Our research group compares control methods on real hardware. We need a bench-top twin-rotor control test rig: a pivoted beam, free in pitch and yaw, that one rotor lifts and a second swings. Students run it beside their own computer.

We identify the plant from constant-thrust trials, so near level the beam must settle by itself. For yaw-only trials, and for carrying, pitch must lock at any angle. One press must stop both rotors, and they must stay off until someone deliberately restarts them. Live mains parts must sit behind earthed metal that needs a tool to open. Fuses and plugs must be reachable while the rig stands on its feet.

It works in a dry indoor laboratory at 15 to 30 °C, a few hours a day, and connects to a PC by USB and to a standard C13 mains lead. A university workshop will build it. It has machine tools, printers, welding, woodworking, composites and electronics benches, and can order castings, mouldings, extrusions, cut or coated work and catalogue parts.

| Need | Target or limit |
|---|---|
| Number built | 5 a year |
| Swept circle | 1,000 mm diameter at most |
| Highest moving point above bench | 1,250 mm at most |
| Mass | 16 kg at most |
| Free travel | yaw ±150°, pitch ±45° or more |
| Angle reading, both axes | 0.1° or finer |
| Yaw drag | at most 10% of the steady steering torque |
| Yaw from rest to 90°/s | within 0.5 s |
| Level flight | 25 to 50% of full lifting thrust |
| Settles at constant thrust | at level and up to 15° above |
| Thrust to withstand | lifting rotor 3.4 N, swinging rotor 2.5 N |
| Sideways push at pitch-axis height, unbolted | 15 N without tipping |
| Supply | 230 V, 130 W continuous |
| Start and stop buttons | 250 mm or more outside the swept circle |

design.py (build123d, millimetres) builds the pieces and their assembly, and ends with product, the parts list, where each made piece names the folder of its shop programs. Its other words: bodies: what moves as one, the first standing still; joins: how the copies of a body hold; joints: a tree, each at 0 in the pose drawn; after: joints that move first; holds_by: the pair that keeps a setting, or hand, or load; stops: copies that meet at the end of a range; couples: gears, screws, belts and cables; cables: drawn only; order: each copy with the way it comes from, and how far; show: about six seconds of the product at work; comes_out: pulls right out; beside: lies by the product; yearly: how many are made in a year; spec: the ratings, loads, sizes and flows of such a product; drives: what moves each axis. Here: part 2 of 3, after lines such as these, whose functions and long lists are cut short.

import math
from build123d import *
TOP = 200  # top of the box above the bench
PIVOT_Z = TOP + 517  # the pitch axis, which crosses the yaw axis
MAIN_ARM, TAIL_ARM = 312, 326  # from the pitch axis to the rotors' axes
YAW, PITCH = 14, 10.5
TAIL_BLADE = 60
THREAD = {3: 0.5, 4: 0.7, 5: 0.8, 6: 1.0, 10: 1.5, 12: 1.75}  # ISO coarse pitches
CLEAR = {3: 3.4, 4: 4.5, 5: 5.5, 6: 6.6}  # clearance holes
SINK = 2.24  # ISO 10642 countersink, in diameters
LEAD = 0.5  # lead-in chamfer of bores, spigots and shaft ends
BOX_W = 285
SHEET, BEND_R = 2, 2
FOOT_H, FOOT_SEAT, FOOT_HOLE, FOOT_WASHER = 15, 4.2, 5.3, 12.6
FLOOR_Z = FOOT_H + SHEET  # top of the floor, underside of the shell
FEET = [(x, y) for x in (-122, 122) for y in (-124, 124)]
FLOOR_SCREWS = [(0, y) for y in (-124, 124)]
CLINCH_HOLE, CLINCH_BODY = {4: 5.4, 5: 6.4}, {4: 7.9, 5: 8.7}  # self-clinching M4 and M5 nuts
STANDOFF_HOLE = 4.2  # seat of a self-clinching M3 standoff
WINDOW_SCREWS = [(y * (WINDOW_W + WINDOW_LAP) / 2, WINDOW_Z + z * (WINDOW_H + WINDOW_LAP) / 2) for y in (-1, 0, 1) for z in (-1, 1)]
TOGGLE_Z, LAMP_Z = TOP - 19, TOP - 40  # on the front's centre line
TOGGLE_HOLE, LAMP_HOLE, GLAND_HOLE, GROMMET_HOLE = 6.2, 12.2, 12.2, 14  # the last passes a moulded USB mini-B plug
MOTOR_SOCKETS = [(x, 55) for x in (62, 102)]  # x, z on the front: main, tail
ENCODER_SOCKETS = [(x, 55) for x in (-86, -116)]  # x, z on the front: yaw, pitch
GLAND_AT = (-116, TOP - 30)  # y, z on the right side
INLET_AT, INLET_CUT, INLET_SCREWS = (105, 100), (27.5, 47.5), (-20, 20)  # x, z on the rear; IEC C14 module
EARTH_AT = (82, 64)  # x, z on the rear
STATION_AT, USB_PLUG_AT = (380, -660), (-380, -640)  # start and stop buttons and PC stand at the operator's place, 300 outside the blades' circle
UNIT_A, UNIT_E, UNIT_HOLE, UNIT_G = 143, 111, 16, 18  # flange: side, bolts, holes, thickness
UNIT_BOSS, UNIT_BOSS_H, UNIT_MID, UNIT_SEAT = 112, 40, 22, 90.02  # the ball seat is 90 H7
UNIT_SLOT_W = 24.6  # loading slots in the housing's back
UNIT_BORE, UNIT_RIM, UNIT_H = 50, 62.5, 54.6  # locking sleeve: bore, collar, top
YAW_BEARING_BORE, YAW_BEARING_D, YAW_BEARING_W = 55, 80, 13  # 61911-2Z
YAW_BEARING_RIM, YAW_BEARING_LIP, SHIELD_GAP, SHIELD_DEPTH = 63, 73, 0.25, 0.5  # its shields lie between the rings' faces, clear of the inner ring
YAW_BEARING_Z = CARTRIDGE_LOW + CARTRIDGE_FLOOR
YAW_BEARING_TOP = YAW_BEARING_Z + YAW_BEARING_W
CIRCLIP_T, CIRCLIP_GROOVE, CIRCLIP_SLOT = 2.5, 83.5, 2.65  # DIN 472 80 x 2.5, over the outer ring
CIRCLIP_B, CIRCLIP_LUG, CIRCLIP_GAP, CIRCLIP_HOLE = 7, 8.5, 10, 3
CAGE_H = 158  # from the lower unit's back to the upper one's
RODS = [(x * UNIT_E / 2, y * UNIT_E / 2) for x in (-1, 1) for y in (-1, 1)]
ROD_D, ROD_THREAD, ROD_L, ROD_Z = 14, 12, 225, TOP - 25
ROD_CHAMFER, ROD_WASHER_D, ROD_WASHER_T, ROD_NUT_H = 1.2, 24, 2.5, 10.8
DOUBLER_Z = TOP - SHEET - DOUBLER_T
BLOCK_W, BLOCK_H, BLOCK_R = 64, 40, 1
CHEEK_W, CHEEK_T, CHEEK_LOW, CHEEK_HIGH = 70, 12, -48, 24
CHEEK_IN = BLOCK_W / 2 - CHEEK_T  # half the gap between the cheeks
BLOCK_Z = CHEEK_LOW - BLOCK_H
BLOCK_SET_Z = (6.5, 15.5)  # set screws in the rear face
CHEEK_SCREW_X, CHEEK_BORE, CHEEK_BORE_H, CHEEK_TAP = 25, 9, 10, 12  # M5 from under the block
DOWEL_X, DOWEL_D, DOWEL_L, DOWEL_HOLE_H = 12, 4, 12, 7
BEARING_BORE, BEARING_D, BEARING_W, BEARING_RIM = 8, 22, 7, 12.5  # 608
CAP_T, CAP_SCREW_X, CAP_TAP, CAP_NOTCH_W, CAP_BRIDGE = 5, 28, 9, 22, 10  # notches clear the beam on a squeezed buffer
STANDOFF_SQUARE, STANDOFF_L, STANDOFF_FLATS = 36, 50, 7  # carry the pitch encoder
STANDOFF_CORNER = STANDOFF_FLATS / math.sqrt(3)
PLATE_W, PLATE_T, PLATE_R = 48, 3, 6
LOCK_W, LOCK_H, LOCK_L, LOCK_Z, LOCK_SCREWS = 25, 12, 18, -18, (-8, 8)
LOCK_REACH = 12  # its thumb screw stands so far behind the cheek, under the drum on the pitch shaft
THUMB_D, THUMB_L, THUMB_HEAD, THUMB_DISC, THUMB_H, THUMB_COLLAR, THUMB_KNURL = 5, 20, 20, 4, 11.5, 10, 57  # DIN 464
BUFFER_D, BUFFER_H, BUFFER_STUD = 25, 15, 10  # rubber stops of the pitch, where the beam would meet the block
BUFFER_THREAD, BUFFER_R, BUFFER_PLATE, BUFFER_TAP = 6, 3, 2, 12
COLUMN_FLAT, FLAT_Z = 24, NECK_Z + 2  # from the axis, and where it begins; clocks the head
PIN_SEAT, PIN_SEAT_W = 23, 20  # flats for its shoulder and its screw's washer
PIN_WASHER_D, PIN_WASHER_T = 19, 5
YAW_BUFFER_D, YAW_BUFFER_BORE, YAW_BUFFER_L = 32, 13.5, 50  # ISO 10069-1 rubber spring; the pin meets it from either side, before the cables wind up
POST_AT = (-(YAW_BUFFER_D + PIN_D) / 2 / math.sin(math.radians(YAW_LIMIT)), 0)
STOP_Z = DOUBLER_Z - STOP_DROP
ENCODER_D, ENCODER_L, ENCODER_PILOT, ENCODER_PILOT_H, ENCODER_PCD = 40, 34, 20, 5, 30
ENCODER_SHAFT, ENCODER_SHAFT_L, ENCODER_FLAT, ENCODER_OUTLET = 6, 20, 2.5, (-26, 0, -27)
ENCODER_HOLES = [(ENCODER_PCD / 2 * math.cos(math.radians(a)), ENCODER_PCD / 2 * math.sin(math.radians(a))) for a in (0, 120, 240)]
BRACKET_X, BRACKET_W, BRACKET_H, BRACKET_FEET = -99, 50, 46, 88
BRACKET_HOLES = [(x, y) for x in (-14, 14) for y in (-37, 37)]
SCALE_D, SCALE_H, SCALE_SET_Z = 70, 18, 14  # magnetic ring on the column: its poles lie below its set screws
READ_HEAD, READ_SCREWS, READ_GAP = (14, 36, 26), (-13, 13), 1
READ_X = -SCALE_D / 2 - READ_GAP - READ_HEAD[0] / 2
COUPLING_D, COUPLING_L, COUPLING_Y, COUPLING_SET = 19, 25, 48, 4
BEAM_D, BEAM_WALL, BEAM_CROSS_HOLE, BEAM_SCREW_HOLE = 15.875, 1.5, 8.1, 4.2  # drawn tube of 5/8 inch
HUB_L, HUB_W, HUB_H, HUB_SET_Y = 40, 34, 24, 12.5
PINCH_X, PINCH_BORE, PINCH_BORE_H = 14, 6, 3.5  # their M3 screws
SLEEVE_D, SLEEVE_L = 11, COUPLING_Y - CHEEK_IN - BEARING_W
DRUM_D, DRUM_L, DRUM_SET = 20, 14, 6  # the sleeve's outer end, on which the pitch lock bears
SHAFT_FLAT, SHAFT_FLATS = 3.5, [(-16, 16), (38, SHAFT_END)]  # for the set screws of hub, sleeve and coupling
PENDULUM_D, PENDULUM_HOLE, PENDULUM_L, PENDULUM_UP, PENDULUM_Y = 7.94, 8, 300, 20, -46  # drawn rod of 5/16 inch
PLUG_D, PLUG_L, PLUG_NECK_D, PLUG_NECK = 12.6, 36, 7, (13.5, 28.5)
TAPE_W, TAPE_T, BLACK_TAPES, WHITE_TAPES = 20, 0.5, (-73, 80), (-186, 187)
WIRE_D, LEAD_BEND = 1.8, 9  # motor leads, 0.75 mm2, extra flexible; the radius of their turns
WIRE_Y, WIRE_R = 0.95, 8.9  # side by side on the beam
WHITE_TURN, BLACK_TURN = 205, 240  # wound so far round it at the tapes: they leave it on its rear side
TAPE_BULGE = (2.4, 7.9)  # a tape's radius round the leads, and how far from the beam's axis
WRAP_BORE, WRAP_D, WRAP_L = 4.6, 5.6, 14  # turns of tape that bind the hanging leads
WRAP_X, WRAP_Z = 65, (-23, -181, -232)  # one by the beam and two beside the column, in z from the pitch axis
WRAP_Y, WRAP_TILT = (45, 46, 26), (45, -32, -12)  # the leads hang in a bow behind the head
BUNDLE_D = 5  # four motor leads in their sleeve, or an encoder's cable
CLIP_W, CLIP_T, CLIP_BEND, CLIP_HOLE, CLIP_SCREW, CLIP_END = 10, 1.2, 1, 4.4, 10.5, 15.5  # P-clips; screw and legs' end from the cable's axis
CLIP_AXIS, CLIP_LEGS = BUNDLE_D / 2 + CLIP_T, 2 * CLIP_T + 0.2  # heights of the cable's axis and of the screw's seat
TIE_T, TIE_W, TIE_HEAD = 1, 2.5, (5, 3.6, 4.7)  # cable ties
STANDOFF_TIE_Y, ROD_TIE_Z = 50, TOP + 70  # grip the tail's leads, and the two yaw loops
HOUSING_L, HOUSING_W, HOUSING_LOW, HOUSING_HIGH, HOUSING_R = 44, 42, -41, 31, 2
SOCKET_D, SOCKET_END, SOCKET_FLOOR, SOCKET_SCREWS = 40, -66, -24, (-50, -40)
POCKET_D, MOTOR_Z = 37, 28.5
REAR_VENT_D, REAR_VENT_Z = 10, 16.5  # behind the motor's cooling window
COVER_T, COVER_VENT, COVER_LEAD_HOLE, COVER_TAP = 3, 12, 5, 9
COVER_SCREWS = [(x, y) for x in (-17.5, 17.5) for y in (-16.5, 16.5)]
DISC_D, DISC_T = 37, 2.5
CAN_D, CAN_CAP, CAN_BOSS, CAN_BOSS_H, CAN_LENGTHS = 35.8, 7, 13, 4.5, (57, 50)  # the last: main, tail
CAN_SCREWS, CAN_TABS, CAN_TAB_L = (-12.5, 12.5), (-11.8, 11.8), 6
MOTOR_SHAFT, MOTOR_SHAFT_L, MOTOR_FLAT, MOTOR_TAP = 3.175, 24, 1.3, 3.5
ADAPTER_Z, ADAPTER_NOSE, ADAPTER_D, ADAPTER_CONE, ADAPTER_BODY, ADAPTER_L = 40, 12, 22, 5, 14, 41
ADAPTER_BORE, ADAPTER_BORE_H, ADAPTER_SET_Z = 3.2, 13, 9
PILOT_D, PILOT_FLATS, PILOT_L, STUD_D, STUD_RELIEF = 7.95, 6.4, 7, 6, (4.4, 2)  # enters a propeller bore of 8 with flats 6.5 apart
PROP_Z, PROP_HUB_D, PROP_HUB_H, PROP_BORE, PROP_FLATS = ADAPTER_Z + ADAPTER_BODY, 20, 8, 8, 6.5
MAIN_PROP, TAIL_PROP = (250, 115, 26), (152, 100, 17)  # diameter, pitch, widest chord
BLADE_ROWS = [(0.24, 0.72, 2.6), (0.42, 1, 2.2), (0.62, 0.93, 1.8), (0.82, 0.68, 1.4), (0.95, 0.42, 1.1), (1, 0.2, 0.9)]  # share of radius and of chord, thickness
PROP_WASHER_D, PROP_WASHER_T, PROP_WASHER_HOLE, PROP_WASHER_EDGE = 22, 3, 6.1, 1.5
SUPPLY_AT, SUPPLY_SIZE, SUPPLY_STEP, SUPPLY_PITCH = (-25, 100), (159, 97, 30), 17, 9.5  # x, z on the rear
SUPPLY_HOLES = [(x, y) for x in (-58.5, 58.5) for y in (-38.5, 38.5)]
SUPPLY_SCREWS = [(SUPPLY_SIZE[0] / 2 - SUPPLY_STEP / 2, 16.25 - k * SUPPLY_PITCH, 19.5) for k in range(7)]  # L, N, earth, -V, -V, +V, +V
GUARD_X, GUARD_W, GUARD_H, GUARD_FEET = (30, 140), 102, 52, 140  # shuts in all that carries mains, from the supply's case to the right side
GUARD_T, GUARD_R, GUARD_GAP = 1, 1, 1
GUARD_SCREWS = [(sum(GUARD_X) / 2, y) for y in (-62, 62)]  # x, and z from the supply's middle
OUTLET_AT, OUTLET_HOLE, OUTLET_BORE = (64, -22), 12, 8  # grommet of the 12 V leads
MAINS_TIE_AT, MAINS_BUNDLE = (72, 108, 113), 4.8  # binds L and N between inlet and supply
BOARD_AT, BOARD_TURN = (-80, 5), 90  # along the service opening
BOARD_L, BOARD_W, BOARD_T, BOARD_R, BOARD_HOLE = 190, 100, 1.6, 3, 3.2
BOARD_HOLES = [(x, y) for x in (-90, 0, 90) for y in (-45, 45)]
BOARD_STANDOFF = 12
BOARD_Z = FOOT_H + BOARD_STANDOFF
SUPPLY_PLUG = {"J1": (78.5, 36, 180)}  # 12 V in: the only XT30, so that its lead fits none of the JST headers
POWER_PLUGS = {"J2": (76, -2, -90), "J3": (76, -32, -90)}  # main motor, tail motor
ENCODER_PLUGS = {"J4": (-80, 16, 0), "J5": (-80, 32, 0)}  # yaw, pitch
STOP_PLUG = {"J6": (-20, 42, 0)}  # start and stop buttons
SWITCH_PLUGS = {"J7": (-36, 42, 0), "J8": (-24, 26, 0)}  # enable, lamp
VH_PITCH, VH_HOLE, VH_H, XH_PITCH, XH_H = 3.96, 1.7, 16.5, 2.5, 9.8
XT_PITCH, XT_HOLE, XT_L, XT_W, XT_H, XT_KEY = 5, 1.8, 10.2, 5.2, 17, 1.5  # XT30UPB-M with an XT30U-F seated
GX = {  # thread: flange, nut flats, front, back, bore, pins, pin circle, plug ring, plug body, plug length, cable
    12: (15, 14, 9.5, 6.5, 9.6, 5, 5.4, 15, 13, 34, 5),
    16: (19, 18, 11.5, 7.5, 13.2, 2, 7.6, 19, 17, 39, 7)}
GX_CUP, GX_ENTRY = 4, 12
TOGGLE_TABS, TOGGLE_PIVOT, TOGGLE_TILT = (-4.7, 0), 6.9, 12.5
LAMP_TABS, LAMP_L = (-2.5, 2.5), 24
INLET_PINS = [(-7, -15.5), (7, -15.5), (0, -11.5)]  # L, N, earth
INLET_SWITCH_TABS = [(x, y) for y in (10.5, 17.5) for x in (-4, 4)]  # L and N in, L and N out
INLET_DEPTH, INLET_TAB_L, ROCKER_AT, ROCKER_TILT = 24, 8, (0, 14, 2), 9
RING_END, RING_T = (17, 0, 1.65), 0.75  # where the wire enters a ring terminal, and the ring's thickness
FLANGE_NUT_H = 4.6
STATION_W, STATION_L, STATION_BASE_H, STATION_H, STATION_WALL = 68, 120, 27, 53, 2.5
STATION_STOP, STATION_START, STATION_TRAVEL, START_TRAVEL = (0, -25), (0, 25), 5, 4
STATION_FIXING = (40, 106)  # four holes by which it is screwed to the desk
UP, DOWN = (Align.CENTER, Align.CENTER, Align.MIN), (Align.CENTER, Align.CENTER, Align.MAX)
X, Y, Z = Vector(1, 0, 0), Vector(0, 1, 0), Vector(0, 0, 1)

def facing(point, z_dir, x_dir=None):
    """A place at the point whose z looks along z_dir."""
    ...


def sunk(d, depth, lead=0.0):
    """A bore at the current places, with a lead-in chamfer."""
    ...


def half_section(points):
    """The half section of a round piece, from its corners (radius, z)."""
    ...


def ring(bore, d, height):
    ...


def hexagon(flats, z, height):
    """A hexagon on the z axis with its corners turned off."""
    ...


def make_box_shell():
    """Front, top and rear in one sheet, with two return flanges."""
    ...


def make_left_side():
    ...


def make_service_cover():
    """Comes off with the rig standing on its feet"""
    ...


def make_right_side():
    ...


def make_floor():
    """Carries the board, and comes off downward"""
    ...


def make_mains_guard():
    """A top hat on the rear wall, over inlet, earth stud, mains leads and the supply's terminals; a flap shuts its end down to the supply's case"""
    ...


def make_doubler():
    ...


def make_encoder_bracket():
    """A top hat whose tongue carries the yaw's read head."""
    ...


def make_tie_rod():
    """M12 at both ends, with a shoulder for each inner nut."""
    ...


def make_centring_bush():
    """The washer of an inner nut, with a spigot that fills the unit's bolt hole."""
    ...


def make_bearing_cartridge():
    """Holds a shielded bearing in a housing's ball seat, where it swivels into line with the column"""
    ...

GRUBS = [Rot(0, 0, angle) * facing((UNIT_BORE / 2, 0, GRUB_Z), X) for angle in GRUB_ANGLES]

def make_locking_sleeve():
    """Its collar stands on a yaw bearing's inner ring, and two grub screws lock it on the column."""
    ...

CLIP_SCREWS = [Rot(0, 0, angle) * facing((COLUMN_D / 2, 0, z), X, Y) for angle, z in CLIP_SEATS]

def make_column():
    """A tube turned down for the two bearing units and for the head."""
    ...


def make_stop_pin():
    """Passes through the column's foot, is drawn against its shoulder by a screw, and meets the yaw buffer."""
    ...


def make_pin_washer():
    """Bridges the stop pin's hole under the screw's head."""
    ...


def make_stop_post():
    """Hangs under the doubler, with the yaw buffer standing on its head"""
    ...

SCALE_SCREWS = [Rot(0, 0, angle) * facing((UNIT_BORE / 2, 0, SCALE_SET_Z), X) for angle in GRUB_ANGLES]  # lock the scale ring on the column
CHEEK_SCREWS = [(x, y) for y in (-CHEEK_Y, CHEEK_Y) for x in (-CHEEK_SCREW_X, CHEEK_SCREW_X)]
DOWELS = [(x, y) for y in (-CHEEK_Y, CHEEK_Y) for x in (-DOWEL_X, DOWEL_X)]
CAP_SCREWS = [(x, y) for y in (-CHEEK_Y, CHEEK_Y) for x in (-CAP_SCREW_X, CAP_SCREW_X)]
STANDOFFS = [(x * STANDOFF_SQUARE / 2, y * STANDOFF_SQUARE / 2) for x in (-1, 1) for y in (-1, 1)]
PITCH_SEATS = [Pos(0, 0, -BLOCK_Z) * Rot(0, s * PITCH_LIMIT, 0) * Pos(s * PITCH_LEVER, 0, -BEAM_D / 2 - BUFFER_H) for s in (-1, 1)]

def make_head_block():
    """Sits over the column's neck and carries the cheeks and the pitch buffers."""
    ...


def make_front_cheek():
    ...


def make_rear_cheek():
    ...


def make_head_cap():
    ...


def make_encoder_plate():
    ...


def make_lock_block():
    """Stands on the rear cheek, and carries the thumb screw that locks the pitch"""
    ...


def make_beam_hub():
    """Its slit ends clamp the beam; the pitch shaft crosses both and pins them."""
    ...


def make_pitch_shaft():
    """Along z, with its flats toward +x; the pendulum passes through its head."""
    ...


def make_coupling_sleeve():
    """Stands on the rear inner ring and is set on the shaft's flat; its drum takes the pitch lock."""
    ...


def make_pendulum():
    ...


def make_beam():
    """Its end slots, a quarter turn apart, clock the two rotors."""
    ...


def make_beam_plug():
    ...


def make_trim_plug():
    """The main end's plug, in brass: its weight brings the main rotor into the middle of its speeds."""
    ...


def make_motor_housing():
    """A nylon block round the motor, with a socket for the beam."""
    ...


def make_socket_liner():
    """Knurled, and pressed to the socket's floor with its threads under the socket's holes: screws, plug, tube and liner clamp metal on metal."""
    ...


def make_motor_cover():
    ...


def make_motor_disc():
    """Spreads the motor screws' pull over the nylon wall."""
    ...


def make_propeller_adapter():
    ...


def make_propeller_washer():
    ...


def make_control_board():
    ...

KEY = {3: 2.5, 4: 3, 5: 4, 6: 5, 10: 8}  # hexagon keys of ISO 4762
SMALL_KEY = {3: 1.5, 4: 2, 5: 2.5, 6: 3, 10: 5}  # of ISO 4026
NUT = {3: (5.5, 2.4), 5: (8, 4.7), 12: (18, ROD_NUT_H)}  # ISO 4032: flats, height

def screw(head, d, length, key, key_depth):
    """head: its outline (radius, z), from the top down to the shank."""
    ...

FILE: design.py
def make_cap_screw(d, length):
    r = (1.5 * d + 1) / 2
    return screw([(r - 0.08 * d, d), (r, 0.9 * d), (r, 0), (d / 2, 0)], d, length, KEY[d], 0.55 * d)


def make_button_screw(d, length):
    r, h = 0.95 * d, 0.55 * d
    return screw([(0.42 * r, h), (0.72 * r, 0.74 * h), (0.91 * r, 0.42 * h), (r, 0.15 * h), (r, 0), (d / 2, 0)], d, length, SMALL_KEY[d] + 0.5, 0.6 * h)


def make_countersunk_screw(d, length):
    return screw([(SINK * d / 2, 0), (d / 2, -(SINK - 1) * d / 2)], d, length, SMALL_KEY[d] + 0.5, 0.44 * d)


def make_set_screw(d, length):
    return screw([(d / 2, 0)], d, length, SMALL_KEY[d], min(0.39 * length, d))


def make_thumb_screw():
    with BuildPart() as thumb:
        with Locations((0, 0, THUMB_H)):
            Cylinder(THUMB_HEAD / 2, THUMB_DISC, align=DOWN)
        chamfer(thumb.edges().filter_by(GeomType.CIRCLE), LEAD)
        with Locations((0, 0, THUMB_H)), PolarLocations(THUMB_HEAD / 2, THUMB_KNURL):
            Box(0.6, 0.6, THUMB_DISC, rotation=(0, 0, 45), align=DOWN, mode=Mode.SUBTRACT)
        Cylinder(THUMB_COLLAR / 2, THUMB_H, align=UP)
        Cylinder(THUMB_D / 2, THUMB_L, align=DOWN)
        chamfer(thumb.edges().group_by(Axis.Z)[0], LEAD)
    return thumb.part


def make_nut(d):
    with BuildPart() as nut:
        add(hexagon(NUT[d][0], 0, NUT[d][1]))
        Hole(d / 2)
    return nut.part


def make_flange_nut():
    with BuildPart() as nut:
        add(hexagon(7, 0, FLANGE_NUT_H))
        revolve(half_section([(0, 0), (5, 0), (5, 0.8), (3.5, 1.5), (0, 1.5)]), Axis.Z)
        Hole(4 / 2)
    return nut.part


def make_lock_nut():
    with BuildPart() as nut:
        add(hexagon(10, 0, 5.2))
        with Locations((0, 0, 5.2)):
            Cone(4.7, 4, 1.8, align=UP)
        Hole(STUD_D / 2)
    return nut.part


def make_dowel():
    with BuildPart() as dowel:
        Cylinder(DOWEL_D / 2, DOWEL_L, align=UP)
        chamfer(dowel.edges().filter_by(GeomType.CIRCLE), 0.4)
    return dowel.part


def make_clinch_nut(d):
    with BuildPart() as nut:
        Cylinder(CLINCH_BODY[d] / 2, 2, align=UP)
        Cylinder(CLINCH_HOLE[d] / 2, 0.9, align=DOWN)
        Hole(d / 2)
    return nut.part


def make_encoder_standoff():
    with BuildPart() as standoff:
        add(hexagon(STANDOFF_FLATS, 0, STANDOFF_L), rotation=(0, 0, 30))
        Cylinder(4 / 2 - 0.65 * THREAD[4], 1.5 * THREAD[4], align=DOWN)  # undercut
        with Locations((0, 0, -1.5 * THREAD[4])):
            Cylinder(4 / 2, 8 - 1.5 * THREAD[4], align=DOWN)
        chamfer(standoff.edges().group_by(Axis.Z)[0], 0.6 * THREAD[4])
        with Locations((0, 0, STANDOFF_L)):
            sunk(4, 8)
    return standoff.part


# ================================================================ bought: bearings, drives, sensors
def make_unit_housing():
    with BuildPart() as housing:
        with BuildSketch():
            RectangleRounded(UNIT_A, UNIT_A, (UNIT_A - UNIT_E) / 2)
        extrude(amount=UNIT_G)
        fillet(housing.edges().group_by(Axis.Z)[-1], 2.5)
        with Locations((0, 0, UNIT_G)):
            Cone(UNIT_BOSS / 2 - 0.5, 0.46 * UNIT_BOSS, UNIT_BOSS_H - UNIT_G, align=UP)
        fillet(housing.edges().group_by(Axis.Z)[-1], 2.5)
        with Locations(facing((0, 0, (UNIT_G + UNIT_BOSS_H) / 2 + 1), Y)):  # a plug shuts the greasing hole
            Cylinder(4, UNIT_BOSS / 2 + 1, align=UP)
        with Locations((0, 0, UNIT_MID)):  # the cartridge goes in on edge through the slots, and swivels in the seat
            Sphere(UNIT_SEAT / 2, mode=Mode.SUBTRACT)
            Box(UNIT_SEAT + 0.1, UNIT_SLOT_W, UNIT_MID, align=DOWN, mode=Mode.SUBTRACT)
        Cylinder(0.42 * UNIT_A, 0.7 * UNIT_G, mode=Mode.SUBTRACT)  # hollow back
        with Locations(RODS):
            Hole(UNIT_HOLE / 2)
    return housing.part


def make_unit_outer_ring():
    """With its balls and its two shields."""
    with BuildPart() as outer:
        Cylinder(YAW_BEARING_D / 2, YAW_BEARING_W, align=UP)
        chamfer(outer.edges().filter_by(GeomType.CIRCLE), 1)
        Hole(YAW_BEARING_RIM / 2 + SHIELD_GAP)
        with Locations((0, 0, SHIELD_DEPTH), (0, 0, YAW_BEARING_W)):
            sunk(YAW_BEARING_LIP, SHIELD_DEPTH)
    return outer.part


def make_unit_inner_ring():
    with BuildPart() as inner:
        Cylinder(YAW_BEARING_RIM / 2, YAW_BEARING_W, align=UP)
        Hole(YAW_BEARING_BORE / 2)
        chamfer(inner.edges().filter_by(GeomType.CIRCLE).group_by(SortBy.RADIUS)[0], 1)
    return inner.part


def make_circlip():
    """As sprung into its groove, with its gap toward -y."""
    outer = CIRCLIP_GROOVE / 2
    with BuildPart() as circlip:
        with BuildSketch():
            Circle(outer + CIRCLIP_B)
            with Locations((0, -0.2 * CIRCLIP_B)):  # it thins toward its lugs
                Circle(outer - 0.8 * CIRCLIP_B, mode=Mode.SUBTRACT)
            with Locations((0, -outer)):
                Rectangle(CIRCLIP_GAP + 4 * CIRCLIP_HOLE, 2 * CIRCLIP_LUG)
                Rectangle(CIRCLIP_GAP, outer, mode=Mode.SUBTRACT)
            with Locations((0, CIRCLIP_LUG - CIRCLIP_HOLE - outer)), GridLocations(CIRCLIP_GAP + 2 * CIRCLIP_HOLE, 0, 2, 1):
                Circle(CIRCLIP_HOLE / 2, mode=Mode.SUBTRACT)
            Circle(outer, mode=Mode.INTERSECT)
        extrude(amount=CIRCLIP_T)
    return circlip.part


def make_bearing_outer_ring():
    with BuildPart() as outer:
        Cylinder(BEARING_D / 2, BEARING_W, align=UP)
        chamfer(outer.edges().filter_by(GeomType.CIRCLE), 0.3)
        Hole(BEARING_RIM / 2 + 0.25)
    return outer.part


def make_bearing_inner_ring():
    with BuildPart() as inner:
        Cylinder(BEARING_RIM / 2, BEARING_W, align=UP)
        Hole(BEARING_BORE / 2)
        chamfer(inner.edges().filter_by(GeomType.CIRCLE).group_by(SortBy.RADIUS)[0], 0.3)
    return inner.part


def make_pitch_buffer():
    with BuildPart() as rubber:
        Cylinder(BUFFER_D / 2, BUFFER_H, align=UP)
        fillet(rubber.edges().group_by(Axis.Z)[-1], BUFFER_R)
        Cylinder(BUFFER_D / 2 - 1, BUFFER_PLATE, align=UP, mode=Mode.SUBTRACT)
    return rubber.part


def make_pitch_buffer_stud():
    with BuildPart() as stud:
        Cylinder(BUFFER_THREAD / 2, BUFFER_STUD, align=DOWN)
        chamfer(stud.edges().group_by(Axis.Z)[0], 0.6)
        Cylinder(BUFFER_D / 2 - 1, BUFFER_PLATE, align=UP)
    return stud.part


def make_foot():
    with BuildPart() as foot:
        Cone(25 / 2, 30 / 2, FOOT_H, align=DOWN)
        fillet(foot.edges().group_by(Axis.Z)[0], 1.5)
        with Locations(facing((0, 0, -FOOT_H), -Z)):
            CounterBoreHole(FOOT_HOLE / 2, 11 / 2, FOOT_H - FOOT_SEAT)
        with Locations((0, 0, -FOOT_SEAT)):  # room of the washer that is moulded in
            Cylinder(FOOT_WASHER / 2, 1, align=UP, mode=Mode.SUBTRACT)
    return foot.part


def make_foot_washer():
    with BuildPart() as washer:
        with Locations((0, 0, -FOOT_SEAT)):
            Cylinder(FOOT_WASHER / 2, 1, align=UP)
        Hole(FOOT_HOLE / 2)
    return washer.part


def make_encoder():
    with BuildPart() as case:
        Cylinder(ENCODER_D / 2, ENCODER_L, align=DOWN)
        chamfer(case.edges().filter_by(GeomType.CIRCLE), 0.8)
        Cylinder(ENCODER_PILOT / 2, ENCODER_PILOT_H, align=UP)
        with Locations(facing(ENCODER_OUTLET, X)):  # cable outlet
            Cylinder(4, 10, align=UP)
        with Locations((0, 0, ENCODER_PILOT_H)):
            sunk(ENCODER_SHAFT + 0.06, 20.2)
        with Locations(ENCODER_HOLES):
            sunk(3, 6)
    return case.part


def make_encoder_shaft():
    with BuildPart() as shaft:
        with Locations((0, 0, ENCODER_SHAFT_L)):
            Cylinder(ENCODER_SHAFT / 2 - 0.005, ENCODER_SHAFT_L + 15, align=DOWN)
        chamfer(shaft.edges().group_by(Axis.Z)[-1], 0.3)
        with Locations((ENCODER_FLAT, 0, ENCODER_SHAFT_L)):
            Box(2, ENCODER_SHAFT, 10, align=(Align.MIN, Align.CENTER, Align.MAX), mode=Mode.SUBTRACT)
    return shaft.part


def make_coupling():
    with BuildPart() as coupling:
        Cylinder(COUPLING_D / 2, COUPLING_L, align=UP)
        chamfer(coupling.edges().filter_by(GeomType.CIRCLE), LEAD)
        Hole(ENCODER_SHAFT / 2)
        with Locations(facing((0, 0, 0), -Z)):
            sunk(BEARING_BORE, COUPLING_L - 8, LEAD)
        for k in range(4):  # the cuts that let it flex
            with Locations(Pos(0, 0, COUPLING_L / 2 + 2 * k - 3) * Rot(0, 0, 90 * k) * Pos(4.5, 0, 0)):
                Box(COUPLING_D, COUPLING_D, 0.5, mode=Mode.SUBTRACT)
        with Locations([facing((COUPLING_D / 2, 0, z), X) for z in (COUPLING_SET, COUPLING_L - COUPLING_SET)]):
            sunk(4, COUPLING_D / 2)
    return coupling.part


def make_scale_ring():
    """Stands on the lower locking sleeve."""
    with BuildPart() as scale:
        Cylinder(SCALE_D / 2, SCALE_H, align=UP)
        Hole(UNIT_BORE / 2)
        chamfer(scale.edges().filter_by(GeomType.CIRCLE), LEAD)
        with Locations(SCALE_SCREWS):
            Cylinder(4 / 2, SCALE_D - UNIT_BORE + 2, mode=Mode.SUBTRACT)
    return scale.part


def make_read_head():
    """Stands on the bracket's tongue, with its reading face toward +x."""
    with BuildPart() as head:
        Box(*READ_HEAD, align=UP)
        chamfer(head.edges().filter_by(Axis.Z), LEAD)
        with Locations([facing((0, y, 0), -Z) for y in READ_SCREWS]):
            sunk(3, 6)
    return head.part


def make_motor(length):
    with BuildPart() as motor:
        Cylinder(CAN_D / 2, length - CAN_CAP, align=DOWN)
        fillet(motor.edges().group_by(Axis.Z)[-1], 0.9)
        with Locations((0, 0, CAN_CAP - length)):  # brush cap and rear bearing
            Cylinder(CAN_D / 2 - 0.5, CAN_CAP, align=DOWN)
            Cylinder(CAN_BOSS / 2, CAN_CAP + 3, align=DOWN)
        with Locations([(x, 0, -length) for x in CAN_TABS]):
            Box(0.5, 3.6, CAN_TAB_L, align=DOWN)
        Cylinder(CAN_BOSS / 2, CAN_BOSS_H, align=UP)
        with Locations((0, 0, CAN_BOSS_H)):
            sunk(MOTOR_SHAFT + 0.04, length)
        with Locations([(x, 0, 0) for x in CAN_SCREWS]):
            sunk(3, MOTOR_TAP)
        with Locations([(0, s * CAN_D / 2, REAR_VENT_Z - MOTOR_Z) for s in (-1, 1)]):  # cooling windows
            Box(12, 4, 10, mode=Mode.SUBTRACT)
    return motor.part


def make_motor_shaft(length):
    with BuildPart() as shaft:
        with Locations((0, 0, MOTOR_SHAFT_L)):
            Cylinder(MOTOR_SHAFT / 2, MOTOR_SHAFT_L + length - CAN_BOSS_H - 0.1, align=DOWN)
        chamfer(shaft.edges().group_by(Axis.Z)[-1], 0.2)
        with Locations((MOTOR_FLAT, 0, MOTOR_SHAFT_L)):
            Box(2, MOTOR_SHAFT, 10, align=(Align.MIN, Align.CENTER, Align.MAX), mode=Mode.SUBTRACT)
    return shaft.part


def make_propeller(diameter, pitch, chord):
    """Two twisted blades that pull toward +z when they turn anticlockwise."""
    rows = [(PROP_HUB_D / 2 - 3, 9, 4, 22), (PROP_HUB_D / 2 + 3, 10.5, 3.6, 26)]
    rows += [(f * diameter / 2, c * chord, t, min(math.degrees(math.atan(pitch / (math.pi * f * diameter))), 32)) for f, c, t in BLADE_ROWS]
    with BuildPart() as blade:
        for radius, wide, thick, angle in rows:
            with BuildSketch(Plane.YZ.offset(radius)):
                with Locations((0, PROP_HUB_H / 2)):
                    Ellipse(wide / 2, thick / 2, rotation=angle)
        loft()
    with BuildPart() as propeller:
        Cylinder(PROP_HUB_D / 2, PROP_HUB_H, align=UP)
        with PolarLocations(0, 2):
            add(blade.part)
        with BuildSketch():
            Circle(PROP_BORE / 2)
            Rectangle(PROP_BORE + 1, PROP_FLATS, mode=Mode.INTERSECT)
        extrude(amount=PROP_HUB_H, mode=Mode.SUBTRACT)
        with Locations(facing((0, 0, 0), -Z)):
            sunk(PROP_BORE + 1, LEAD)
    return propeller.part


def band(big, small, apart, thickness, width):
    """A strap along z round a bar and the cables that lie beside it, toward -y."""
    lean = (big - small) / apart
    with BuildPart() as strap:
        with BuildSketch():
            for grow, mode in ((thickness, Mode.ADD), (0, Mode.SUBTRACT)):
                a, b, out = big + grow, small + grow, math.sqrt(1 - lean ** 2)
                with BuildLine():
                    ThreePointArc((a * out, -a * lean), (0, a), (-a * out, -a * lean))
                    Line((-a * out, -a * lean), (-b * out, -apart - b * lean))
                    ThreePointArc((-b * out, -apart - b * lean), (0, -apart - b), (b * out, -apart - b * lean))
                    Line((b * out, -apart - b * lean), (a * out, -a * lean))
                make_face(mode=mode)
        extrude(amount=width / 2, both=True)
    return strap.part


def make_tape():
    return band(BEAM_D / 2 + 0.02, *TAPE_BULGE, TAPE_T, TAPE_W)


def make_tie(big, small, apart):
    """A cable tie round a bar and the cables beside it, with its head over these."""
    with BuildPart() as tie:
        add(band(big, small, apart, TIE_T, TIE_W))
        with Locations((0, -apart - small - TIE_T / 2, 0)):
            Box(*TIE_HEAD, align=(Align.CENTER, Align.MAX, Align.CENTER))
    return tie.part


def make_rod_tie():
    return make_tie(ROD_D / 2, BUNDLE_D / 2, (ROD_D + BUNDLE_D) / 2)


def make_beam_tie():
    """Drawn tight over a black tape."""
    return make_tie(BEAM_D / 2 + 0.02 + TAPE_T, TAPE_BULGE[0] + TAPE_T, TAPE_BULGE[1])

def make_standoff_tie():
    return make_tie(STANDOFF_CORNER, 2 * WIRE_Y, STANDOFF_CORNER + WIRE_D / 2)


def make_lead_tie(d):
    """A cable tie round leads alone."""
    with BuildPart() as tie:
        add(ring(d, d + 2 * TIE_T, TIE_W))
        with Locations((0, -(d + TIE_T) / 2 + TIE_T / 5, TIE_W / 2)):
            Box(*TIE_HEAD, align=(Align.CENTER, Align.MAX, Align.CENTER))
    return tie.part


def make_cable_clip():
    """A P-clip that lies on z = 0, with its cable along y."""
    loop, bend, upper = (BUNDLE_D + CLIP_T) / 2, CLIP_BEND + CLIP_T / 2, CLIP_LEGS - CLIP_T / 2  # to the middle of the band
    fall = math.degrees(math.asin((CLIP_AXIS - upper - bend) / (loop + bend)))
    knee = (loop + bend) * math.cos(math.radians(fall))
    with BuildPart() as clip:
        with BuildLine(Plane.XZ) as path:
            Line((CLIP_END, CLIP_T / 2), (0, CLIP_T / 2))
            CenterArc((0, CLIP_AXIS), loop, -90, -270 - fall)
            CenterArc((knee, upper + bend), bend, 180 - fall, 90 + fall)
            Line((knee, upper), (CLIP_END, upper))
        with BuildSketch(Plane((CLIP_END, 0, CLIP_T / 2), Y, -X)):
            Rectangle(CLIP_W, CLIP_T)
        sweep(path=path.line)
        with Locations((CLIP_SCREW, 0)):
            Hole(CLIP_HOLE / 2)
        fillet(clip.edges().filter_by(Axis.Z).group_by(Axis.X)[-1], 0.4 * CLIP_W)
    return clip.part


# ================================================================ bought: electrics
def make_gx_socket(size):
    """z = 0 lies on the panel's back."""
    flange, _, front, back, bore, pins, circle, *_ = GX[size]
    with BuildPart() as socket:
        Cylinder(size / 2, front, align=UP)
        Cylinder(size / 2, back, align=DOWN)
        Cylinder(flange / 2, 2, align=DOWN)
        with Locations((0, 0, front)):
            sunk(bore, front - 1)
        with Locations((0, bore / 2, 1)):  # keyway
            Box(2.2, 1.2, front, align=UP, mode=Mode.SUBTRACT)
        with Locations((0, 0, -back)), PolarLocations(circle / 2, pins):  # solder cups
            Cylinder(size / 16, GX_CUP, align=DOWN)
    return socket.part


def make_panel_nut(d, flats, height):
    with BuildPart() as nut:
        add(hexagon(flats, 0, height))
        Hole(d / 2)
    return nut.part


def make_gx_plug(size):
    """As plugged in, with z = 0 on the panel's back."""
    _, _, front, _, bore, _, _, ring_d, body, length, cable = GX[size]
    with BuildPart() as plug:
        with BuildSketch(Plane.XY.offset(4.5)):  # coupling ring
            Circle(ring_d / 2)
            with PolarLocations(ring_d / 2, 18):
                Rectangle(0.7, 0.9, mode=Mode.SUBTRACT)
        extrude(amount=front - 1)
        with Locations((0, 0, front)):
            sunk(size, front)
        revolve(half_section([(0, 1.1), (bore / 2 - 0.15, 1.1), (bore / 2 - 0.15, front + 1), (body / 2, front + 1), (body / 2, length - 10), (cable / 2 + 2, length - 7), (cable / 2 + 2, length + 1), (0, length + 1)]), Axis.Z)
        with Locations((0, 0, length - 2.5)):  # cable clamp
            Box(body, 5, 5)
        with Locations((0, 0, length + 1)):
            sunk(cable, GX_ENTRY)
    return plug.part


def make_toggle_switch():
    with BuildPart() as switch:
        Box(13.2, 7.9, 9.7, align=DOWN)
        Cylinder(3, 9, align=UP)
        with Locations((0, 0, 9)):
            sunk(4.4, 4.5)
        with Locations([(x, 0, -9.7) for x in TOGGLE_TABS]):
            Box(0.8, 2, 4.2, align=DOWN)
    return switch.part


def make_toggle_lever():
    with BuildPart() as lever:
        with Locations(Location((0, 0, TOGGLE_PIVOT), (0, -TOGGLE_TILT, 0))):
            Sphere(2.16)
            Cone(1, 1.45, 11, align=UP)
            with Locations((0, 0, 11)):
                Sphere(1.5)
    return lever.part


def make_lamp():
    """z = 0 lies on the panel's face."""
    with BuildPart() as lamp:
        Cylinder(7, 2, align=UP)
        chamfer(lamp.edges().group_by(Axis.Z)[-1], 0.8)
        Cylinder(6, LAMP_L, align=DOWN)
        with Locations([(x, 0, -LAMP_L) for x in LAMP_TABS]):
            Box(0.5, 2.2, 5, align=DOWN)
        Cylinder(4, 3.5, align=UP)  # lens
        fillet(lamp.edges().group_by(Axis.Z)[-1], 1.4)
    return lamp.part


def make_gland():
    with BuildPart() as gland:
        add(hexagon(15, 0, 5))
        add(hexagon(15, 6, 7.5))
        Cylinder(6, 8, align=DOWN)
        Cylinder(7.2, 21, align=UP)
        fillet(gland.edges().group_by(Axis.Z)[-1], 3)
        Hole(5.2 / 2)
    return gland.part


def make_grommet(hole, bore, panel):
    with BuildPart() as grommet:
        with Locations((0, 0, 0.75), (0, 0, -panel - 0.75)):
            Cylinder(hole / 2 + 2, 1.5)
        fillet(grommet.edges(), 0.5)
        Cylinder(hole / 2, panel, align=DOWN)
        Hole(bore / 2)
    return grommet.part


def make_inlet():
    with BuildPart() as inlet:
        with BuildSketch():
            RectangleRounded(31, 51.5, 2)
            SlotOverall(50, 14)
        extrude(amount=3)
        with BuildSketch():
            RectangleRounded(INLET_CUT[0] - 0.4, INLET_CUT[1] - 0.4, 2.3)
        extrude(amount=-INLET_DEPTH)
        with BuildSketch(Plane.XY.offset(3)):  # IEC 60320 C14 mouth
            with Locations((0, -13.5)):
                Polygon((-12.3, -8.3), (12.3, -8.3), (12.3, 3.3), (7.3, 8.3), (-7.3, 8.3), (-12.3, 3.3), align=None)
        extrude(amount=-16.5, mode=Mode.SUBTRACT)
        with Locations([(x, y, -14) for x, y in INLET_PINS]):
            Box(2, 4, 15.5, align=UP)
        with Locations([(x, y, -INLET_DEPTH) for x, y in INLET_PINS + INLET_SWITCH_TABS]):
            Box(0.8, 4.8, INLET_TAB_L, align=DOWN)
        with Locations((0, ROCKER_AT[1], 3)):
            Box(19.2, 13, 9, align=DOWN, mode=Mode.SUBTRACT)
        with BuildSketch(Plane.XY.offset(3)):  # fuse drawer
            Rectangle(24, 8)
            Rectangle(23, 7, mode=Mode.SUBTRACT)
        extrude(amount=-1.5, mode=Mode.SUBTRACT)
        with Locations([(x, 0, 3) for x in INLET_SCREWS]):
            CounterSinkHole(CLEAR[3] / 2, SINK * 3 / 2, counter_sink_angle=90)
    return inlet.part


def make_rocker():
    with BuildPart() as rocker:
        with BuildSketch(Plane.XZ):
            Polygon((-8.2, -3), (8.2, -3), (8.8, 3.2), (0, 1.8), (-8.8, 3.2), align=None)
        extrude(amount=6.3, both=True)
    return rocker.part


def make_supply():
    length, width, height = SUPPLY_SIZE
    x, middle, _ = SUPPLY_SCREWS[3]
    with BuildPart() as supply:
        with Locations((-SUPPLY_STEP / 2, 0, 0)):
            Box(length - SUPPLY_STEP, width, height, align=UP)
        Box(length, width, 1.5, align=UP)
        with Locations((x - 1, middle, 0)):  # terminal strip with its walls and screws
            Box(SUPPLY_STEP - 2, 7 * SUPPLY_PITCH + 1.5, height - 13, align=UP)
            with GridLocations(0, SUPPLY_PITCH, 1, 8):
                Box(SUPPLY_STEP - 2, 1.5, height - 5, align=UP)
        with Locations(SUPPLY_SCREWS):
            Cylinder(3.3, 2.5, align=DOWN)
        with Locations((-SUPPLY_STEP / 2, 0, height)), GridLocations(12, 12, 11, 7):
            sunk(6, 2)
        with Locations([facing((x, y, 0), -Z) for x, y in SUPPLY_HOLES]):
            sunk(3, 3.5)
    return supply.part


def make_terminal_cover():
    """Clips on the walls of the supply's terminal strip; the leads come in from the side."""
    x, middle, _ = SUPPLY_SCREWS[3]
    with BuildPart() as cover:
        with Locations((x - 1, middle, SUPPLY_SIZE[2] - 5)):
            Box(SUPPLY_STEP - 2, 7 * SUPPLY_PITCH + 1.5, 1.2, align=UP)
    return cover.part


def make_jst_plug(ways, pitch, height):
    """A keyed header with its plug seated; the pins lie along x."""
    length, depth = (ways - 1) * pitch + 4.9, 2 * pitch + 0.7
    with BuildPart() as plug:
        Box(length, depth, 0.7 * height, align=UP)
        Box(length - 1.6, depth - 1.6, height, align=UP)
        with Locations((0, depth / 2, 0.3 * height)):  # latch, which is also its key
            Box(pitch, 1.6, 0.6 * height, align=UP)
    return plug.part


def make_supply_header():
    """A shrouded XT30 header with its plug seated; the pins lie along x, with minus at the bevelled end, which is its key."""
    with BuildPart() as header:
        Box(XT_L, XT_W, XT_H, align=UP)
        chamfer(header.edges().filter_by(Axis.Z).group_by(Axis.X)[0], XT_KEY)
    return header.part


def make_ring_terminal():
    with BuildPart() as terminal:
        with BuildSketch():
            Circle(4)
            Rectangle(8, 2.8, align=(Align.MIN, Align.CENTER))
            Circle(4.3 / 2, mode=Mode.SUBTRACT)
        extrude(amount=RING_T)
        with Locations(facing(RING_END, X)):
            Cylinder(2.15, 10, align=DOWN)
    return terminal.part


def make_usb_plug():
    with BuildPart() as plug:
        Box(19, 16, 8, align=UP)
        fillet(plug.edges().filter_by(Axis.X), 2.4)
        with Locations((-15.5, 0, 4)):  # USB-A shell
            Box(12, 12, 4.5)
        with Locations(facing((9.5, 0, 4), X)):
            Cone(3.2, 2.4, 9, align=UP)
    return plug.part


def station_half(low, high, open_at):
    with BuildPart() as half:
        with BuildSketch(Plane.XY.offset(low)):
            RectangleRounded(STATION_W, STATION_L, 5)
        extrude(amount=high - low)
        offset(amount=-STATION_WALL, openings=half.faces().sort_by(Axis.Z)[open_at])
    return half.part


def make_station_base():
    with BuildPart() as base:
        add(station_half(0, STATION_BASE_H, -1))
        with Locations(facing((0, STATION_L / 2, STATION_BASE_H / 2), Y)):
            sunk(GLAND_HOLE, STATION_WALL)
        with GridLocations(*STATION_FIXING, 2, 2):
            Hole(CLEAR[4] / 2)
    return base.part


def make_station_lid():
    with BuildPart() as lid:
        add(station_half(STATION_BASE_H, STATION_H, 0))
        fillet(lid.edges().group_by(Axis.Z)[-1], 2)
        with Locations((0, 0, STATION_H)):
            with Locations(STATION_STOP, STATION_START):
                Cylinder(29.5 / 2, 11, align=UP)  # collars
            Box(30, 72, STATION_H - 16, align=DOWN)  # contact blocks on their carrier
            with GridLocations(STATION_W - 13, STATION_L - 13, 2, 2):  # sunk lid screws
                sunk(6, 1.5)
        with Locations((*STATION_STOP, STATION_H + 11)):
            sunk(18.3, STATION_TRAVEL + 2)
        with Locations((*STATION_START, STATION_H + 11)):
            sunk(23.3, START_TRAVEL + 6)
    return lid.part


def make_station_head():
    with BuildPart() as head:
        with Locations((*STATION_STOP, STATION_H + 20)):
            Cylinder(20, 19, align=UP)
            fillet(head.edges().group_by(Axis.Z)[-1], 9)
            Cylinder(9, 11, align=DOWN)
    return head.part


def make_start_button():
    """Flush in its collar, so that it isn't pressed by chance."""
    with BuildPart() as button:
        with Locations((*STATION_START, STATION_H + 11)):
            Cylinder(23 / 2, 6, align=DOWN)
        fillet(button.edges().group_by(Axis.Z)[-1], 1)
    return button.part


# ================================================================ where the pieces sit
WORLD = Location()
ON_COLUMN = Rot(0, 0, YAW)
ON_HEAD = Pos(0, 0, PIVOT_Z) * ON_COLUMN
ON_BEAM = ON_HEAD * Rot(0, -PITCH, 0)
ON_SHAFT = ON_BEAM * facing((0, 0, 0), Y, Z)
ON_MAIN = ON_BEAM * Pos(MAIN_ARM, 0, 0)
ON_TAIL = ON_BEAM * facing((-TAIL_ARM, 0, 0), -Y, -X)
MOTORS = [ON_MAIN, ON_TAIL]
ROTORS = [ON_MAIN, ON_TAIL * Rot(0, 0, TAIL_BLADE)]
UNITS = [Pos(0, 0, TOP), Pos(0, 0, TOP + CAGE_H)]
ON_PIN = ON_COLUMN * facing((PIN_SEAT, 0, STOP_Z), X, Y)
ON_PIN_WASHER = ON_COLUMN * facing((-PIN_SEAT, 0, STOP_Z), -X, Y)
ON_BLOCK = ON_HEAD * Pos(0, 0, BLOCK_Z)
ON_LOCK = ON_HEAD * facing((0, BLOCK_W / 2, LOCK_Z), Y, X)
ON_THUMB = ON_HEAD * facing((0, BLOCK_W / 2 + LOCK_REACH, -DRUM_D / 2 - THUMB_L), -Z, X)
PLATE_Y = BLOCK_W / 2 + STANDOFF_L
ENCODERS = [Pos(READ_X, 0, TOP + BRACKET_H), ON_HEAD * facing((0, PLATE_Y + PLATE_T, 0), -Y, Z)]  # the yaw's read head, the pitch encoder
ON_ENCODER_SHAFT = ON_BEAM * facing((0, PLATE_Y + PLATE_T, 0), -Y, Z)
ON_SCALE = ON_COLUMN * Pos(0, 0, TOP + UNIT_H)
BEARINGS = [facing((0, s * CHEEK_IN, 0), s * Y) for s in (-1, 1)]
ON_POST = Pos(*POST_AT, DOUBLER_Z)
PITCH_BUFFERS = [ON_BLOCK * seat for seat in PITCH_SEATS]
IN_SOCKETS = [place * facing((SOCKET_FLOOR, 0, 0), -X, Z) for place in MOTORS]
WRAPS = [place * Pos(WRAP_X, y, z) * Rot(0, lean, 0) * Rot(tilt, 0, 0) for place, lean, y, z, tilt in zip((ON_BEAM, ON_HEAD, ON_HEAD), (PITCH, 0, 0), WRAP_Y, WRAP_Z, WRAP_TILT)]
ON_BLACK_TAPES = [ON_BEAM * Rot(-BLACK_TURN, 0, 0) * facing((x, 0, 0), X, Y) for x in BLACK_TAPES]
CLIPS = [ON_COLUMN * place * Pos(-CLIP_SCREW, 0, 0) for place in CLIP_SCREWS]  # motor leads, pitch encoder's cable
ON_STANDOFF_TIE = ON_HEAD * facing((STANDOFFS[0][0], STANDOFF_TIE_Y, STANDOFFS[0][1]), Y, Z)
INSIDE = BOX_W / 2 - SHEET  # the walls' inner faces
MOTOR_PORTS = [facing((x, -INSIDE, z), -Y, X) for x, z in MOTOR_SOCKETS]
ENCODER_PORTS = [facing((x, -INSIDE, z), -Y, X) for x, z in ENCODER_SOCKETS]
ON_TOGGLE = facing((0, -INSIDE, TOGGLE_Z), -Y, -Z)
ON_LAMP = facing((0, -BOX_W / 2, LAMP_Z), -Y, X)
ON_INLET = facing((INLET_AT[0], BOX_W / 2, INLET_AT[1]), Y, -X)
ON_EARTH = facing((EARTH_AT[0], BOX_W / 2, EARTH_AT[1]), -Y, X)
EARTH_RINGS = [ON_EARTH * Pos(0, 0, SHEET + FLANGE_NUT_H + RING_T * k) * Rot(0, 0, turn) for k, turn in enumerate((0, 110))]
ON_STATION = Pos(*STATION_AT, 0)
GLANDS = [facing((BOX_W / 2, *GLAND_AT), X), ON_STATION * facing((0, STATION_L / 2, STATION_BASE_H / 2), Y)]
ON_GUARD = facing((0, INSIDE, SUPPLY_AT[1]), -Y, X)
ON_SUPPLY = ON_GUARD * Pos(SUPPLY_AT[0], 0, 0)
ON_OUTLET = ON_GUARD * Pos(*OUTLET_AT, GUARD_H)
ON_MAINS_TIE = facing(MAINS_TIE_AT, (2, -1, 0), Z)
ON_BOARD = Location((*BOARD_AT, BOARD_Z), BOARD_TURN)
JACKS = {name: ON_BOARD * Location((x, y, BOARD_T), turn) for name, (x, y, turn) in (SUPPLY_PLUG | POWER_PLUGS | ENCODER_PLUGS | STOP_PLUG | SWITCH_PLUGS).items()}
ON_LEFT = facing((-BOX_W / 2, 0, 0), X, Y)
ROD_TIES = [Location((*rod, ROD_TIE_Z), turn) for rod, turn in ((RODS[3], 180), (RODS[2], 45))]  # on the rear and the front right rod
ON_USB_PLUG = Location((*USB_PLUG_AT, 0), 90)
# Washers or bushes, and nuts, on a rod, from the bottom up: under the doubler, on the lower flange, under and on the upper one.
ROD_SEATS = [facing((x, y, z), out) for z, out in ((DOUBLER_Z, -Z), (TOP + UNIT_G, Z), (TOP + CAGE_H, -Z), (TOP + CAGE_H + UNIT_G, Z)) for x, y in RODS]

if __name__ == "__main__":
    assembly = Compound(children=[
        Location((0, 0, 0)) * make_box_shell(),  # Box shell-1
        ON_LEFT * make_left_side(),  # Left side-1
        *[ON_LEFT * Pos(y, z, SHEET) * make_clinch_nut(4) for y, z in WINDOW_SCREWS],  # Service nut
        ON_LEFT * Pos(0, 0, -SHEET) * make_service_cover(),  # Service cover-1
        *[ON_LEFT * facing((y, z, -SHEET), -Z) * make_button_screw(4, 8) for y, z in WINDOW_SCREWS],  # Service screw
        facing((INSIDE, 0, 0), X, Y) * make_right_side(),  # Right side-1
        Location((0, 0, FOOT_H)) * make_floor(),  # Floor-1
        Location((0, 0, DOUBLER_Z)) * make_doubler(),  # Doubler-1
        *[Pos(x, y, FLOOR_Z + SHEET) * make_clinch_nut(5) for x, y in FEET + FLOOR_SCREWS],  # Clinch nut
        *[Pos(x, y, FOOT_H) * make_foot() for x, y in FEET],  # Foot
        *[Pos(x, y, FOOT_H) * make_foot_washer() for x, y in FEET],  # Foot washer
        *[facing((x, y, FOOT_H - FOOT_SEAT), -Z) * make_button_screw(5, 12) for x, y in FEET],  # Foot screw
        *[facing((x, y, FOOT_H), -Z) * make_button_screw(5, 8) for x, y in FLOOR_SCREWS],  # Floor screw
        # cage
        *[place * make_unit_housing() for place in UNITS],  # Bearing unit housing
        *[place * make_bearing_cartridge() for place in UNITS],  # Bearing cartridge
        *[place * Pos(0, 0, YAW_BEARING_Z) * make_unit_outer_ring() for place in UNITS],  # Bearing unit outer ring
        *[place * Pos(0, 0, YAW_BEARING_Z) * make_unit_inner_ring() for place in UNITS],  # Bearing unit inner ring
        *[place * Pos(0, 0, YAW_BEARING_TOP) * make_circlip() for place in UNITS],  # Bearing circlip
        *[place * ON_COLUMN * make_locking_sleeve() for place in UNITS],  # Locking sleeve
        *[place * ON_COLUMN * grub * Pos(0, 0, 8) * make_set_screw(10, 8) for place in UNITS for grub in GRUBS],  # Grub screw
        *[Pos(x, y, ROD_Z) * make_tie_rod() for x, y in RODS],  # Tie rod
        *[seat * ring(13, ROD_WASHER_D, ROD_WASHER_T) for seat in ROD_SEATS[:4] + ROD_SEATS[12:]],  # Rod washer
        *[seat * make_centring_bush() for seat in ROD_SEATS[4:12]],  # Centring bush
        *[seat * Pos(0, 0, ROD_WASHER_T) * make_nut(12) for seat in ROD_SEATS],  # Rod nut
        # yaw axis
        ON_COLUMN * make_column(),  # Column-1
        *[place * make_cable_clip() for place in CLIPS],  # Cable clip
        *[place * Pos(CLIP_SCREW, 0, CLIP_LEGS) * make_button_screw(4, 10) for place in CLIPS],  # Clip screw
        ON_PIN * make_stop_pin(),  # Stop pin-1
        ON_PIN_WASHER * make_pin_washer(),  # Pin washer-1
        ON_PIN_WASHER * Pos(0, 0, PIN_WASHER_T) * make_button_screw(6, 16),  # Pin screw-1
        ON_POST * make_stop_post(),  # Stop post-1
        Location((*POST_AT, TOP)) * make_button_screw(6, 25),  # Stop screw-1
        ON_POST * Pos(0, 0, -YAW_BUFFER_L) * ring(YAW_BUFFER_BORE, YAW_BUFFER_D, YAW_BUFFER_L),  # Yaw buffer-1
        Location((BRACKET_X, 0, TOP)) * make_encoder_bracket(),  # Encoder bracket-1
        *[Pos(BRACKET_X + x, y, TOP + SHEET) * make_button_screw(4, 10) for x, y in BRACKET_HOLES],  # Bracket screw
        ENCODERS[0] * make_read_head(),  # Read head-1
        *[ENCODERS[0] * facing((0, y, -SHEET), -Z) * make_button_screw(3, 6) for y in READ_SCREWS],  # Read head screw
        ON_SCALE * make_scale_ring(),  # Scale ring-1
        *[ON_SCALE * place * Pos(0, 0, 8) * make_set_screw(4, 8) for place in SCALE_SCREWS],  # Scale screw
        ENCODERS[1] * make_encoder(),  # Encoder-1
        ON_ENCODER_SHAFT * make_encoder_shaft(),  # Encoder shaft-1
        # head
        ON_BLOCK * make_head_block(),  # Head block-1
        *[place * make_pitch_buffer() for place in PITCH_BUFFERS],  # Pitch buffer
        *[place * make_pitch_buffer_stud() for place in PITCH_BUFFERS],  # Pitch buffer stud
        *[ON_HEAD * facing((0, COLUMN_FLAT + 8, BLOCK_Z + z), Y) * make_set_screw(6, 8) for z in BLOCK_SET_Z],  # Head screw
        ON_HEAD * facing((0, -BLOCK_W / 2, 0), Y, -X) * make_front_cheek(),  # Front cheek-1
        ON_HEAD * facing((0, BLOCK_W / 2, 0), -Y, X) * make_rear_cheek(),  # Rear cheek-1
        *[ON_HEAD * Pos(x, y, CHEEK_LOW - DOWEL_L / 2) * make_dowel() for x, y in DOWELS],  # Dowel
        *[ON_HEAD * facing((x, y, BLOCK_Z + CHEEK_BORE_H), -Z) * make_cap_screw(5, 40) for x, y in CHEEK_SCREWS],  # Cheek screw
        ON_HEAD * Pos(0, 0, CHEEK_HIGH) * make_head_cap(),  # Head cap-1
        *[ON_HEAD * Pos(x, y, CHEEK_HIGH + CAP_T) * make_countersunk_screw(4, 12) for x, y in CAP_SCREWS],  # Cap screw
        *[ON_HEAD * place * make_bearing_outer_ring() for place in BEARINGS],  # Pitch bearing outer ring
        *[ON_HEAD * place * make_bearing_inner_ring() for place in BEARINGS],  # Pitch bearing inner ring
        *[ON_HEAD * facing((x, BLOCK_W / 2, z), Y) * make_encoder_standoff() for x, z in STANDOFFS],  # Encoder standoff
        ON_STANDOFF_TIE * make_standoff_tie(),  # Standoff tie-1
        ENCODERS[1] * make_encoder_plate(),  # Encoder plate-1
        *[ENCODERS[1] * facing((x, y, 0), -Z) * make_cap_screw(4, 10) for x, y in STANDOFFS],  # Plate screw
        *[ENCODERS[1] * Pos(x, y, PLATE_T) * make_cap_screw(3, 8) for x, y in ENCODER_HOLES],  # Pitch encoder screw
        ON_LOCK * make_lock_block(),  # Lock block-1
        *[ON_LOCK * Pos(x, 0, LOCK_L) * make_cap_screw(4, 25) for x in LOCK_SCREWS],  # Lock block screw
        ON_THUMB * make_thumb_screw(),  # Pitch lock screw-1
        # pitch axis
        ON_BEAM * make_beam(),  # Beam-1
        ON_BEAM * make_beam_hub(),  # Beam hub-1
        *[ON_BEAM * Pos(0, y, SHAFT_FLAT + 8) * make_set_screw(4, 8) for y in (-HUB_SET_Y, HUB_SET_Y)],  # Hub screw
        *[ON_BEAM * Pos(s * PINCH_X, HUB_SET_Y, HUB_H / 2 - PINCH_BORE_H) * make_cap_screw(3, 16) for s in (-1, 1)],  # Pinch screw
        ON_SHAFT * make_pitch_shaft(),  # Pitch shaft-1
        ON_BEAM * Pos(0, PENDULUM_Y, PENDULUM_UP) * make_pendulum(),  # Pendulum-1
        ON_BEAM * facing((0, PENDULUM_Y - PENDULUM_D / 2 - 8, 0), -Y) * make_set_screw(5, 8),  # Pendulum screw-1
        ON_SHAFT * Pos(0, 0, COUPLING_Y - SLEEVE_L) * make_coupling_sleeve(),  # Coupling sleeve-1
        ON_SHAFT * facing((SHAFT_FLAT + 6, 0, COUPLING_Y - DRUM_SET), X) * make_set_screw(4, 6),  # Sleeve screw-1
        ON_SHAFT * Pos(0, 0, COUPLING_Y) * make_coupling(),  # Coupling-1
        *[ON_SHAFT * facing((flat + 6, 0, COUPLING_Y + z), X) * make_set_screw(4, 6) for flat, z in ((SHAFT_FLAT, COUPLING_SET), (ENCODER_FLAT, COUPLING_L - COUPLING_SET))],  # Coupling screw
        IN_SOCKETS[0] * make_trim_plug(),  # Trim plug-1
        IN_SOCKETS[1] * make_beam_plug(),  # Beam plug-1
        *[place * make_tape() for place in ON_BLACK_TAPES],  # Black tape
        *[place * make_beam_tie() for place in ON_BLACK_TAPES],  # Beam tie
        *[ON_BEAM * Rot(-WHITE_TURN, 0, 0) * facing((x, 0, 0), X, Y) * make_tape() for x in WHITE_TAPES],  # White tape
        *[place * Pos(0, 0, -WRAP_L / 2) * ring(WRAP_BORE, WRAP_D, WRAP_L) for place in WRAPS],  # Lead wrap
        # motors and rotors: main, tail
        *[place * make_motor_housing() for place in MOTORS],  # Motor housing
        *[place * make_socket_liner() for place in IN_SOCKETS],  # Socket liner
        *[place * Pos(x, 0, PLUG_NECK_D / 2 + 25) * make_set_screw(4, 25) for place in MOTORS for x in SOCKET_SCREWS],  # Socket screw
        ON_MAIN * Pos(0, 0, MOTOR_Z) * make_motor(CAN_LENGTHS[0]),  # Main motor-1
        ON_TAIL * Pos(0, 0, MOTOR_Z) * make_motor(CAN_LENGTHS[1]),  # Tail motor-1
        ROTORS[0] * Pos(0, 0, MOTOR_Z) * make_motor_shaft(CAN_LENGTHS[0]),  # Main motor shaft-1
        ROTORS[1] * Pos(0, 0, MOTOR_Z) * make_motor_shaft(CAN_LENGTHS[1]),  # Tail motor shaft-1

        *[place * Pos(0, 0, HOUSING_HIGH) * make_motor_disc() for place in MOTORS],  # Motor disc
        *[place * Pos(x, 0, HOUSING_HIGH + DISC_T) * make_countersunk_screw(3, 8) for place in MOTORS for x in CAN_SCREWS],  # Motor screw
        *[place * Pos(0, 0, HOUSING_LOW - COVER_T) * make_motor_cover() for place in MOTORS],  # Motor cover
        *[place * facing((x, y, HOUSING_LOW - COVER_T), -Z) * make_cap_screw(3, 10) for place in MOTORS for x, y in COVER_SCREWS],  # Cover screw
        *[place * Pos(0, 0, ADAPTER_Z) * make_propeller_adapter() for place in ROTORS],  # Propeller adapter
        *[place * facing((s * (r + 8), 0, ADAPTER_Z + ADAPTER_SET_Z), s * X) * make_set_screw(3, 8) for place in ROTORS for s, r in ((1, MOTOR_FLAT), (-1, MOTOR_SHAFT / 2))],  # Adapter screw
        ROTORS[0] * Pos(0, 0, PROP_Z) * make_propeller(*MAIN_PROP),  # Main propeller-1
        ROTORS[1] * Pos(0, 0, PROP_Z) * make_propeller(*TAIL_PROP),  # Tail propeller-1
        *[place * Pos(0, 0, PROP_Z + PROP_HUB_H) * make_propeller_washer() for place in ROTORS],  # Propeller washer
        *[place * Pos(0, 0, PROP_Z + PROP_HUB_H + PROP_WASHER_T) * make_lock_nut() for place in ROTORS],  # Propeller nut
        # electrics
        ON_SUPPLY * make_supply(),  # Power supply-1
        ON_SUPPLY * make_terminal_cover(),  # Terminal cover-1
        *[ON_SUPPLY * facing((x, y, -SHEET), -Z) * make_button_screw(3, 5) for x, y in SUPPLY_HOLES],  # Supply screw
        ON_MAINS_TIE * Pos(0, 0, -TIE_W / 2) * make_lead_tie(MAINS_BUNDLE),  # Mains tie-1
        ON_GUARD * make_mains_guard(),  # Mains guard-1
        *[ON_GUARD * Pos(x, y, GUARD_T) * make_clinch_nut(4) for x, y in GUARD_SCREWS],  # Guard nut
        *[ON_GUARD * facing((x, y, -SHEET), -Z) * make_button_screw(4, 8) for x, y in GUARD_SCREWS],  # Guard screw
        ON_OUTLET * make_grommet(OUTLET_HOLE, OUTLET_BORE, GUARD_T),  # Guard grommet-1
        *[ON_BOARD * Pos(x, y, -BOARD_STANDOFF) * ring(3, STANDOFF_HOLE, BOARD_STANDOFF) for x, y in BOARD_HOLES],  # Board standoff
        ON_BOARD * make_control_board(),  # Control board-1
        *[ON_BOARD * Pos(x, y, BOARD_T) * make_button_screw(3, 6) for x, y in BOARD_HOLES],  # Board screw
        JACKS["J1"] * make_supply_header(),  # Supply header-1
        *[JACKS[name] * make_jst_plug(2, VH_PITCH, VH_H) for name in POWER_PLUGS],  # Power header
        *[JACKS[name] * make_jst_plug(5, XH_PITCH, XH_H) for name in ENCODER_PLUGS],  # Encoder header
        JACKS["J6"] * make_jst_plug(6, XH_PITCH, XH_H),  # Stop header-1
        *[JACKS[name] * make_jst_plug(2, XH_PITCH, XH_H) for name in SWITCH_PLUGS],  # Switch header
        ON_INLET * make_inlet(),  # Mains inlet-1
        ON_INLET * Location(ROCKER_AT, (0, -ROCKER_TILT, 0)) * make_rocker(),  # Mains rocker-1
        *[ON_INLET * Pos(x, 0, 3) * make_countersunk_screw(3, 10) for x in INLET_SCREWS],  # Inlet screw
